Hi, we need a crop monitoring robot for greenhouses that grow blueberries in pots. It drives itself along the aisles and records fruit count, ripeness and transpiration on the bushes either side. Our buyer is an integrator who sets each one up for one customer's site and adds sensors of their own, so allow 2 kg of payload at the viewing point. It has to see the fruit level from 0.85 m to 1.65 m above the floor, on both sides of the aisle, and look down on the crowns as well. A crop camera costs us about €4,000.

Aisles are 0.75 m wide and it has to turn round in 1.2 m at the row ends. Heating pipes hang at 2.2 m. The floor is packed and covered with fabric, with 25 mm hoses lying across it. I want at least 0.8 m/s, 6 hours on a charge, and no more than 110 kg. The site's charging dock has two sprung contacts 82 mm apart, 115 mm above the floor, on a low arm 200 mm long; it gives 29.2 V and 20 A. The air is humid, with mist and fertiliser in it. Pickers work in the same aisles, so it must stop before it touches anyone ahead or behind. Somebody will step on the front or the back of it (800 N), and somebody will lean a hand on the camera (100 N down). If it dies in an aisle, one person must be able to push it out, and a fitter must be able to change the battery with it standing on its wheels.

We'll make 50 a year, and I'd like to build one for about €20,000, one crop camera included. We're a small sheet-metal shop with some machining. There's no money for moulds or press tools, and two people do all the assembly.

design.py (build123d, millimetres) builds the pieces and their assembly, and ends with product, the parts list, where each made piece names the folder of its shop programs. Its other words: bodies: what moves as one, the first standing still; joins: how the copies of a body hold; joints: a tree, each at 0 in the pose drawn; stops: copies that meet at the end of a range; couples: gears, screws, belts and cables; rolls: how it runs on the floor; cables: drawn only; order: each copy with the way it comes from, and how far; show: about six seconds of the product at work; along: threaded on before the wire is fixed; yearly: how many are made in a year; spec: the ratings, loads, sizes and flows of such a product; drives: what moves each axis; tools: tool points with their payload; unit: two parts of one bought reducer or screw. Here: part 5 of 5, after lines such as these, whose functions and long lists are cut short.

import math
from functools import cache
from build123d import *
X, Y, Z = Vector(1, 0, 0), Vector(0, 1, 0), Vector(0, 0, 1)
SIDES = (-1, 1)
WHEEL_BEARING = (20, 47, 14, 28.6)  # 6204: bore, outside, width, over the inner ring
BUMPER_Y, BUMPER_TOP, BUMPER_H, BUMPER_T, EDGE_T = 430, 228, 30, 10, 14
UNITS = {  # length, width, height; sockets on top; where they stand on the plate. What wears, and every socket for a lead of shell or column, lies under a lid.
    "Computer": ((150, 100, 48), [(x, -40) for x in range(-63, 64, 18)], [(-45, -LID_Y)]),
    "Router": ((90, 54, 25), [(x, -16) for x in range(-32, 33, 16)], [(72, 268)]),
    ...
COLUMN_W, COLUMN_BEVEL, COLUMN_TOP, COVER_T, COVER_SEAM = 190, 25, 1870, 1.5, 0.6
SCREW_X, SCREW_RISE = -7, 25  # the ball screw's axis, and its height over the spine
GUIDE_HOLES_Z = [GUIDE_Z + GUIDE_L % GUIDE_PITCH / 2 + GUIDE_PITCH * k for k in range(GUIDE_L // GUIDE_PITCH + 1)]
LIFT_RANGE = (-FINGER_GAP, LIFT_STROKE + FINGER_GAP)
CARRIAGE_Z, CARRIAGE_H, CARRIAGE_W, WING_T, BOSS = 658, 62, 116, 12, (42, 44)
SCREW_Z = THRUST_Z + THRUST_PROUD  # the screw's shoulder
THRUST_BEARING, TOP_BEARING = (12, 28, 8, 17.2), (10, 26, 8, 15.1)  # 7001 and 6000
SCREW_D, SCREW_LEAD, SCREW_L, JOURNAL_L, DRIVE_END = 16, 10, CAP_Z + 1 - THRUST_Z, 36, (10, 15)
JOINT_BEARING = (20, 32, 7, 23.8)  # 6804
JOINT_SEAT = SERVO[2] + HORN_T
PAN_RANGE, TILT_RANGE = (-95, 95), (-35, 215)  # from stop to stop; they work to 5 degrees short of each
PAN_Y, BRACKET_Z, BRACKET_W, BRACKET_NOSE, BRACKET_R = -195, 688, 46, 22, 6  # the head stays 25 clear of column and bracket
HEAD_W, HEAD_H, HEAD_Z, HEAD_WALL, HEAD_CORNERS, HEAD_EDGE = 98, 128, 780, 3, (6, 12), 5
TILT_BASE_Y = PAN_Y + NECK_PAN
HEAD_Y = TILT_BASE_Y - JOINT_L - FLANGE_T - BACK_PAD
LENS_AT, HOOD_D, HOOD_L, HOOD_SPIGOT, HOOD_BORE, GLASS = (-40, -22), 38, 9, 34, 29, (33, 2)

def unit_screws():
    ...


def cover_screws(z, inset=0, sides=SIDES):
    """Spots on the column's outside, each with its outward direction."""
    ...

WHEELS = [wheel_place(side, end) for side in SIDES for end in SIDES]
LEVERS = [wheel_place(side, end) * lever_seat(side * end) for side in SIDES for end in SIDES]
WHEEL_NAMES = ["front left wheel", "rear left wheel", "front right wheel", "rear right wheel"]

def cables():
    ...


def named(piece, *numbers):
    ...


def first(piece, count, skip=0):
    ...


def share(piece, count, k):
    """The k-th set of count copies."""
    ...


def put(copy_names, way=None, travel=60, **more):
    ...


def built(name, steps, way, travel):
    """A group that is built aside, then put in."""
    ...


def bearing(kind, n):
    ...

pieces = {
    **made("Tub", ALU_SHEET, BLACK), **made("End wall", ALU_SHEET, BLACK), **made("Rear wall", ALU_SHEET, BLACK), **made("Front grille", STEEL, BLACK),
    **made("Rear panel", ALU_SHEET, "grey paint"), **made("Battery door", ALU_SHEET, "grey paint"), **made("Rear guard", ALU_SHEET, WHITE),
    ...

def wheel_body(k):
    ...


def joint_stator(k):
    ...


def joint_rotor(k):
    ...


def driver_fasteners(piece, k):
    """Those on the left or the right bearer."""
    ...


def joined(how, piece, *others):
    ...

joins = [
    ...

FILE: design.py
    *joined("clamp", "Coupling-1", "Ball screw-1", "Lift rotor-1"),
    *[j for k, housing in enumerate(("Head bracket-1", "Neck-1")) for j in joined("glue", housing, *share("Joint bearing outer", 2, k)) + joined("press", f"Spindle-{k + 1}", *share("Joint bearing inner", 2, k), f"V-ring-{k + 1}")],
    ["Hole plug-1", "Neck-1", "press"], ["Lens hood-1", "Head shell-1", "glue"], *joined("glue", "Lens hood-1", "Lens window-1", "Lens gasket-1"),
]


def wheel_drive_steps(k):
    n, out = k + 1, X * (-1 if k < 2 else 1)
    unit = [put(f"Axle-{n}"), put(bearing("Wheel", 2 * k + 2), -out, 110), put(f"Bearing spacer-{n}", -out, 100), put(bearing("Wheel", 2 * k + 1), -out, 80), put(f"Axle circlip-{n}", -out),
            put(f"Bearing housing-{n}", -out, 130), put(f"Bore circlip-{n}", out), put(f"Shaft seal-{n}", out), put(share("Key", 2, k), Z, 20)]
    return [put([f"Gearmotor-{n}", f"Gearmotor output-{n}"], Z, 260), put(share("Gearhead screw", 2, k), out), put(f"Gearmotor plug-{n}", Z, 20), put(f"Brake lever-{n}", Plane(LEVERS[k]).z_dir),
            *built(f"axle unit {n}", unit, out, 90), put(share("Housing screw", 4, k), out), put(f"Hub-{n}", out), put(f"Hub washer-{n}", out), put(f"Hub screw-{n}", out)]


def wheel_steps(k):
    out = X * (-1 if k < 2 else 1)
    return [put([f"Rim-{k + 1}", f"Tyre-{k + 1}"], out, 150), put(share("Wheel bolt", 4, k), out)]


def bumper_steps(k):
    out = Y * (2 * k - 1)
    bar = [put(f"Bumper bar-{k + 1}"), put(share("Bumper arm", 2, k), -out), put(f"Safety edge-{k + 1}", Z)]
    return [put(share("Bumper bracket", 2, k), out), put(share("Post bolt", 4, k), out), *built(f"bumper {k + 1}", bar, out, 150), put(share("Arm bolt", 4, k), Z)]


def joint_steps(k, out):
    """Bearings, servo and spindle of the pan or the tilt joint; out points to the driven side."""
    servo = [put([f"Servo-{k + 1}", f"Servo horn-{k + 1}"]), put(f"Servo plate-{k + 1}", -out), put(share("Servo screw", 4, k), -out)]
    spindle = [put(f"Spindle-{k + 1}"), put(bearing("Joint", 2 * k + 2), -out), put(f"Joint spacer-{k + 1}", -out), put(bearing("Joint", 2 * k + 1), -out)]
    return [put(share("Stop pin", 2, k), out, 20), *built(f"servo {k + 1}", servo, -out, 40), put(share("Plate screw", 4, k), -out, 20), *built(f"spindle {k + 1}", spindle, out, 40),
            put(f"Joint cap-{k + 1}", out, 20), put(share("Joint cap screw", 3, k), out, 20), put(f"V-ring-{k + 1}", out, 20)]


chassis_steps = [
    put("Tub-1"), put("End wall-1", -Y), put("Rear wall-1", Y), put(first("Tub nut", 12), -Z, 20), put(share("Wall nut", 4, 0), Y, 20), put(share("Wall nut", 4, 1), -Y, 20),
    put(first("Tray catch", 2), Z), put(first("Catch screw", 2), Z),
    *built("battery plug", [put("Plug bracket-1"), put(first("Plug nut", 2), Z, 20), put("Battery plug-1", Y), put(first("Plug screw", 2), -Y)], Z, 240), put(first("Plug bolt", 2), -Z, 20),
    *[step for k in range(4) for step in wheel_drive_steps(k)],
    put("Scanner-1", -Y, 120), put(first("Scanner screw", 4), -Z, 20), *built("contact carrier", [put("Contact carrier-1"), put("Carrier nut-1", Y, 20)], -Y, 60),
    *built("contacts", [put("Contact holder-1"), put(first("Contact pad", 2), -Y), put(first("Pad screw", 4), Y), put(first("Cable lug", 2), Y), put(first("Terminal screw", 2), Y)], -Y, 40), put(first("Holder screw", 3), -Y),
    put(first("Dock pad", 2), -Y), put(first("Dock screw", 2), -Y), put("Front grille-1", -Y), put(first("Panel screw", 4), -Y),
    *built("rear panel", [put("Rear panel-1"), put(first("Guard nut", 2), -Y), put("Rear guard-1", Y), put(first("Guard screw", 2), Y)], Y, 60), put(share("Panel screw", 4, 1), Y),
    *bumper_steps(0), *bumper_steps(1),
    *[step for k in range(4) for step in wheel_steps(k)],
]
body_steps = [
    *built("floor", [put("Floor pan-1"), put(first("Lidar nut", 2) + first("Tyre guard nut", 8), Z, 20), put(first("Mount nut", 6), -Z, 20), put("Shell seal-1", Z, 30),
                     put([*first("Gland", 4), "Battery gland-1", "Charge gland-1", *first("Scanner gland", 2), *first("Edge gland", 2)], Z, 20), put(first("Gland nut", 8) + first("Edge gland nut", 2), -Z, 20),
                     put(first("Tyre guard", 2), -Z), put(first("Tyre guard screw", 8), -Z, 20)], Z, 100),
    put("Lidar-1", -Z, 20), put(first("Lidar screw", 2), -Z, 20),
    *[step for k in (0, 1) for step in built(f"bearer {k + 1}", [put(f"Bearer-{k + 1}"), put(share("Bearer nut", 5, k), -Z, 20), put(driver_fasteners("Driver nut", k), X * SIDES[k], 20)], Z, 60)],
    put(first("Frame bolt", 10), Z, 160),
    put(named("Driver", 1, 2, 5), X), put(named("Driver", 3, 4), -X), put(driver_fasteners("Driver screw", 0), X), put(driver_fasteners("Driver screw", 1), -X), put(first("Rubber mount", 6), Z),
    *built("electronics", [put("Electronics plate-1"), put(first("Standoff", 4) + first("Unit nut", len(unit_screws())), -Z, 20),
                           put([copy for name, unit in UNITS.items() for copy in first(name, len(unit[2]))], Z),
                           put(first("Unit screw", len(unit_screws())), Z), put("Controller board-1", Z), put(first("Board screw", 4), Z)], Z, 160), put(first("Mount screw", 6), Z),
    *built("shell", [
        put("Deck-1"), put("Front skirt-1", -Z), put("Rear skirt-1", -Z),
        *[step for k in (0, 1) for step in built(f"lid frame {k + 1}", [put(f"Lid frame-{k + 1}"), put(share("Lid standoff", 6, k), -Z, 20)], -Z, 160)], put(first("Lid gasket", 2), Z),
        put(first("Deck screw", 2), Z), put(first("Cable clip", 2), -Z), put(first("Deck nut", 2), -Z), put(["Lamp-1", "Lamp lens-1"], -Y), put(["Lamp-2", "Lamp lens-2"], -Y), put(first("Lamp nut", 4), Y),
        put("Front camera-1", Y), put("Bezel gasket-1", -Y), put("Bezel-1", -Y), put(first("Bezel screw", 2), -Y),
        *built("hatch", [put("Stop hatch-1"), put(first("Hatch stud", 2), Z), put(["Stop button-1", "Stop button head-1"], Z), put("Stop button nut-1", -Z), put("Stop button contacts-1", -Z)], Z, 60), put(first("Hatch nut", 2), -Z),
        put(["Stop button-2", "Stop button head-2"], Y), put("Stop button nut-2", -Y), put("Stop button contacts-2", -Y), put("Reset button-1", Y), put("Reset nut-1", -Y),
        put("Main switch-1", -Y), put(first("Switch screw", 2), Y), put("Main switch knob-1", Y),
        put("Body fan-1", -Y), put("Fan filter-1", Y), put(first("Fan screw", 4), Y), put(first("Fan nut", 4), -Y), put("Antenna-1", Z), put("Antenna nut-1", -Z)], Z, 170),
    put(first("Deck rail", 2), Z), put(named("Slot nut", 1, 3), -Y, 260), put(named("Slot nut", 2, 4), Y, 260), put(first("Rail seal", 10), Z), put(first("Rail screw", 10), Z),
    put(first("Rail cap", 2), -Y), put(named("Rail cap", 3, 4), Y),
    put("Deck coaming-1", Z), put("Deck gasket-1", Z), *built("saddle", [put("Saddle-1"), put(first("Saddle nut", 6), -Z, 20)], Z, 60), put(first("Saddle screw", 4), Z),
]
screw_steps = [
    put(["Ball screw-1", "Ball nut-1"]), put("Carriage-1", Z, 1220), put(first("Nut bolt", 4), -Z, 30),
    *built("thrust block", [put("Thrust block-1"), put(bearing("Thrust", 1), Z), put(bearing("Thrust", 2), Z), put("Bearing retainer-1", Z), put(first("Retainer screw", 4), Z), put("Buffer-1", Z)], -Z, 70),
    put("Lock nut-1", -Z), put("Coupling-1", -Z), put(bearing("Top", 1), Z), put("Screw circlip-1", Z),
]
anchor_steps = [
    put("Chain anchor-1"), put("Anchor nut-1", Z, 20), put("Anchor nut-2", -Z, 20), put(first("Clip nut", 3), X, 20), put(first("Chain nut", 2), Y, 20),
    put("Chain end-2", -Y), put(named("Chain screw", 3, 4), -Y), put(first("Cable clip", 3, 7), -X), put(first("Clip screw", 3, 5), -X),
]

column_steps = [
    *built("column", [
        put("Spine-1"), put(first("Guide rail", 2), X), put(first("Guide screw", 2 * len(GUIDE_HOLES_Z)), X), put(first("Guide block", 2), -Z, 100),
        put(first("Proximity switch", 3), -X), put(first("Sensor nut", 3), -X), put(first("Cap dowel", 2), Z),
        *built("ball screw", screw_steps, X, 80), put(first("Carriage screw", 8), X), put(first("Block bolt", 2), X, 80),
        *built("lift motor", [put("Motor mount-1"), put(["Lift motor-1", "Lift rotor-1"], -Z), put(first("Motor screw", 4), Z)], -Z, 110), put(named("Block bolt", 3, 4), X, 80),
        put("Chain arm-1", X), put(first("Arm screw", 2), X), put("Chain end-1", X), put(first("Chain screw", 2), Y, 20),
        put(first("Cable clip", 5, 2), -Y), put(first("Clip screw", 5), -Y), put("Cable clip-11", -X, 20), put("Clip screw-9", -X, 20),
        *built("foot", [put("Column foot-1"), put("Foot seal-1", Z), put(["Switch gland-1", "Head gland-1"], Z), put(named("Gland nut", 9, 10), -Z)], -Z, 80), put(first("Spine bolt", 2), -Z),
        *built("chain anchor", anchor_steps, X, 80), put("Anchor screw-1", -Z),
        *built("cap", [put("Column cap-1"), put("Top buffer-1", -Z)], Z, 60), put(named("Spine bolt", 3, 4), Z), put("Anchor screw-2", Z),
        put("Column cover-1", -X, 140), put("Column cover-2", X, 140),
        *[put([f"Cover screw-{k + 1}" for k, (_, out) in enumerate(2 * cover_screws(0)) if out == way], way) for way in (-Y, Y, -X, X)]], Z, 80),
    put(first("Foot bolt", 6), Z),
]
head_steps = [
    *built("pan and tilt unit", [put("Head bracket-1"), *joint_steps(0, Z), *built("neck", [put("Neck-1"), put(first("Dog pin", 2), -Z, 20)], Z, 60),
                                 put(share("Horn bolt", 4, 0), Z, 110), put("Hole plug-1", Z), *joint_steps(1, -Y)], -Y, 80),
    put(first("Bracket screw", 4), -Y, 110), *built("head flange", [put("Head flange-1"), put("Dog pin-3", Y, 20)], -Y, 60), put(share("Horn bolt", 4, 1), -Y),
    *built("head back", [put("Head back-1"), put(first("Head insert", 4), Y, 20), put("Crop camera-1", -Y), put(first("Camera screw", 4), -Y), put("Cable bush-1", -X)], -Y, 60), put(first("Flange screw", 4), Y, 20),
    *built("head shell", [put("Head shell-1"), put(first("Head insert", 3, 4), -X, 20), put("Filter mat-1", Y, 100), put("Climate board-1", Y, 90), put(first("Climate screw", 2), Y, 90), put("Fan duct-1", Y, 90), put("Head fan-1", Y, 80), put(first("Vent screw", 4), Y, 80),
                          put("Lens hood-1", -X), put("Lens window-1", -X), put("Lens gasket-1", path=[[15, 0, 0], [0, 70, 0]])], -Y, 100),
    put(first("Head screw", 4), Y, 20),
]
closing_steps = [
    put(first("Lid", 2), Z), put(first("Lid screw", 12), Z),  # once the leads of shell and column are plugged in
    *built("battery", [put("Battery tray-1"), put(first("Tray nut", 2), -Y, 20), put(first("Strap stud", 4), -Z, 20), put("Battery-1", Z),
                       *[step for n in (1, 2) for step in built(f"strap {n}", [put(f"Battery strap-{n}"), put(f"Strap pad-{n}", -Z, 20)], Z, 110)], put(first("Strap nut", 4), Z),
                       put("Battery door-1", Y), put(first("Tray bolt", 2), Y), put("Scanner-2", Z, 120), put(share("Scanner screw", 4, 1), -Z, 20)], Y, 700),
    put(share("Panel screw", 4, 2), Y),
]

product = {
    "name": "Greenhouse crop monitoring robot",
    "yearly": 50,
    "pieces": pieces,
    "bodies": {
        "frame": ["Tub-1"],
        **{name: wheel_body(k) for k, name in enumerate(WHEEL_NAMES)},
        "lift screw": ["Ball screw-1", "Lock nut-1", "Coupling-1", "Lift rotor-1", "Top bearing inner-1", "Screw circlip-1", *first("Thrust bearing inner", 2)],
        "carriage": ["Carriage-1", "Ball nut-1", "Chain arm-1", "Chain end-1", "Head bracket-1", *first("Guide block", 2), *first("Carriage screw", 8), *first("Nut bolt", 4), *first("Arm screw", 2), *first("Chain screw", 2),
                     *first("Bracket screw", 4), "Cable clip-11", "Clip screw-9", *joint_stator(0)],
        "neck": ["Neck-1", "Hole plug-1", *first("Dog pin", 2), *joint_rotor(0), *joint_stator(1)],
        "head": ["Head back-1", "Head shell-1", "Crop camera-1", "Climate board-1", "Head fan-1", "Lens hood-1", "Lens window-1", "Cable bush-1", "Fan duct-1", "Filter mat-1", "Lens gasket-1", "Head flange-1", "Dog pin-3", *joint_rotor(1),
                 *first("Head screw", 4), *first("Camera screw", 4), *first("Climate screw", 2), *first("Vent screw", 4), *first("Flange screw", 4), *first("Head insert", 7)],
    },
    "joins": joins,
    "joints": [
        *[{"name": name, "type": "hinge", "on": "frame", "moves": name, "at": list((place * Pos(0, 0, WHEEL_BEARING[2] / 2)).position), "axis": [1, 0, 0]} for name, place in zip(WHEEL_NAMES, WHEELS)],
        {"name": "lift", "type": "slide", "on": "frame", "moves": "carriage", "at": [SCREW_X, 0, CARRIAGE_Z], "axis": [0, 0, 1], "range": list(LIFT_RANGE)},  # from buffer to buffer; its stroke is 25 shorter at each end
        {"name": "lift screw", "type": "hinge", "on": "frame", "moves": "lift screw", "at": [SCREW_X, 0, SCREW_Z - THRUST_BEARING[2]], "axis": [0, 0, 1]},
        {"name": "pan", "type": "hinge", "on": "carriage", "moves": "neck", "at": [0, PAN_Y, BRACKET_Z + JOINT_SEAT + JOINT_BEARING[2]], "axis": [0, 0, 1], "range": list(PAN_RANGE)},
        {"name": "tilt", "type": "hinge", "on": "neck", "moves": "head", "at": [0, TILT_BASE_Y - JOINT_SEAT - JOINT_BEARING[2], HEAD_Z], "axis": [0, -1, 0], "range": list(TILT_RANGE)},
    ],
    "stops": [
        *[{"joint": "lift", "at": end, "between": ["Carriage-1", buffer]} for end, buffer in zip(LIFT_RANGE, ("Buffer-1", "Top buffer-1"))],
        *[{"joint": "pan", "at": end, "between": [f"Dog pin-{k + 1}", f"Stop pin-{k + 1}"]} for k, end in enumerate(PAN_RANGE)],
        *[{"joint": "tilt", "at": end, "between": ["Dog pin-3", f"Stop pin-{k + 3}"]} for k, end in enumerate(TILT_RANGE)],
    ],
    "couples": [{"follows": "lift screw", "drive": "lift", "ratio": -360 / SCREW_LEAD, "between": ["Ball screw-1", "Ball nut-1"], "unit": True}],
    "drives": [
        *[{"joint": name, "by": [f"Gearmotor-{k + 1}", f"Gearmotor output-{k + 1}"], "rated": 27, "peak": 54, "speed": 360, "brake": True} for k, name in enumerate(WHEEL_NAMES)],  # 0.64 N m x 50 x 0.85; brakes and drivers' ramps give 0.27 g at most; loaded and raised it tips at 0.41 g
        {"joint": "lift", "by": ["Lift motor-1", "Lift rotor-1"], "rated": 170, "peak": 500, "speed": 100, "brake": True},  # 0.32 N m on a lead of 10, x 0.85
        *[{"joint": name, "by": [f"Servo-{k + 1}", f"Servo horn-{k + 1}"], "rated": 2, "peak": 3.5, "speed": 60} for k, name in enumerate(("pan", "tilt"))],
    ],
    "tools": [{"on": "Crop camera-1", "at": [-HEAD_W / 2 - HOOD_L, HEAD_Y + LENS_AT[0], HEAD_Z + LENS_AT[1]], "payload_kg": 2}],
    "rolls": {"along": [0, -1, 0], "wheels": [[name, f"Tyre-{k + 1}"] for k, name in enumerate(WHEEL_NAMES)]},
    "cables": cables(),
    "order": chassis_steps + body_steps + column_steps + head_steps + closing_steps,
    "show": [
        {"move": {"roll": 400}, "seconds": 1.2},
        {"move": {"lift": 1050, "tilt": -20}, "seconds": 1.6},
        {"move": {"tilt": 80, "pan": -35}, "seconds": 1.1},
        {"move": {"lift": 300, "pan": 55, "tilt": 15}, "seconds": 1.3},
        {"move": {"roll": 700, "lift": 0, "pan": 0, "tilt": 0}, "seconds": 1.3},
    ],
    "spec": {
        "grams": 102000,
        "size": [None, 2 * BUMPER_Y, COLUMN_TOP], "volts": 25.6, "watts": 200, "run_hours": 6,
        "loads": [  # a push on the column's top that begins to tip the robot, a bump at scanning speed, a person who steps on the bumper, a hand on the head
            {"on": "Column cap-1", "newtons": 130, "way": [1, 0, 0]}, {"on": "Bumper bar-1", "newtons": 300, "way": [0, 1, 0]},
            {"on": "Bumper bar-1", "newtons": 800, "way": [0, 0, -1]}, {"on": "Head shell-1", "newtons": 100, "way": [0, 0, -1]}],
    },
}
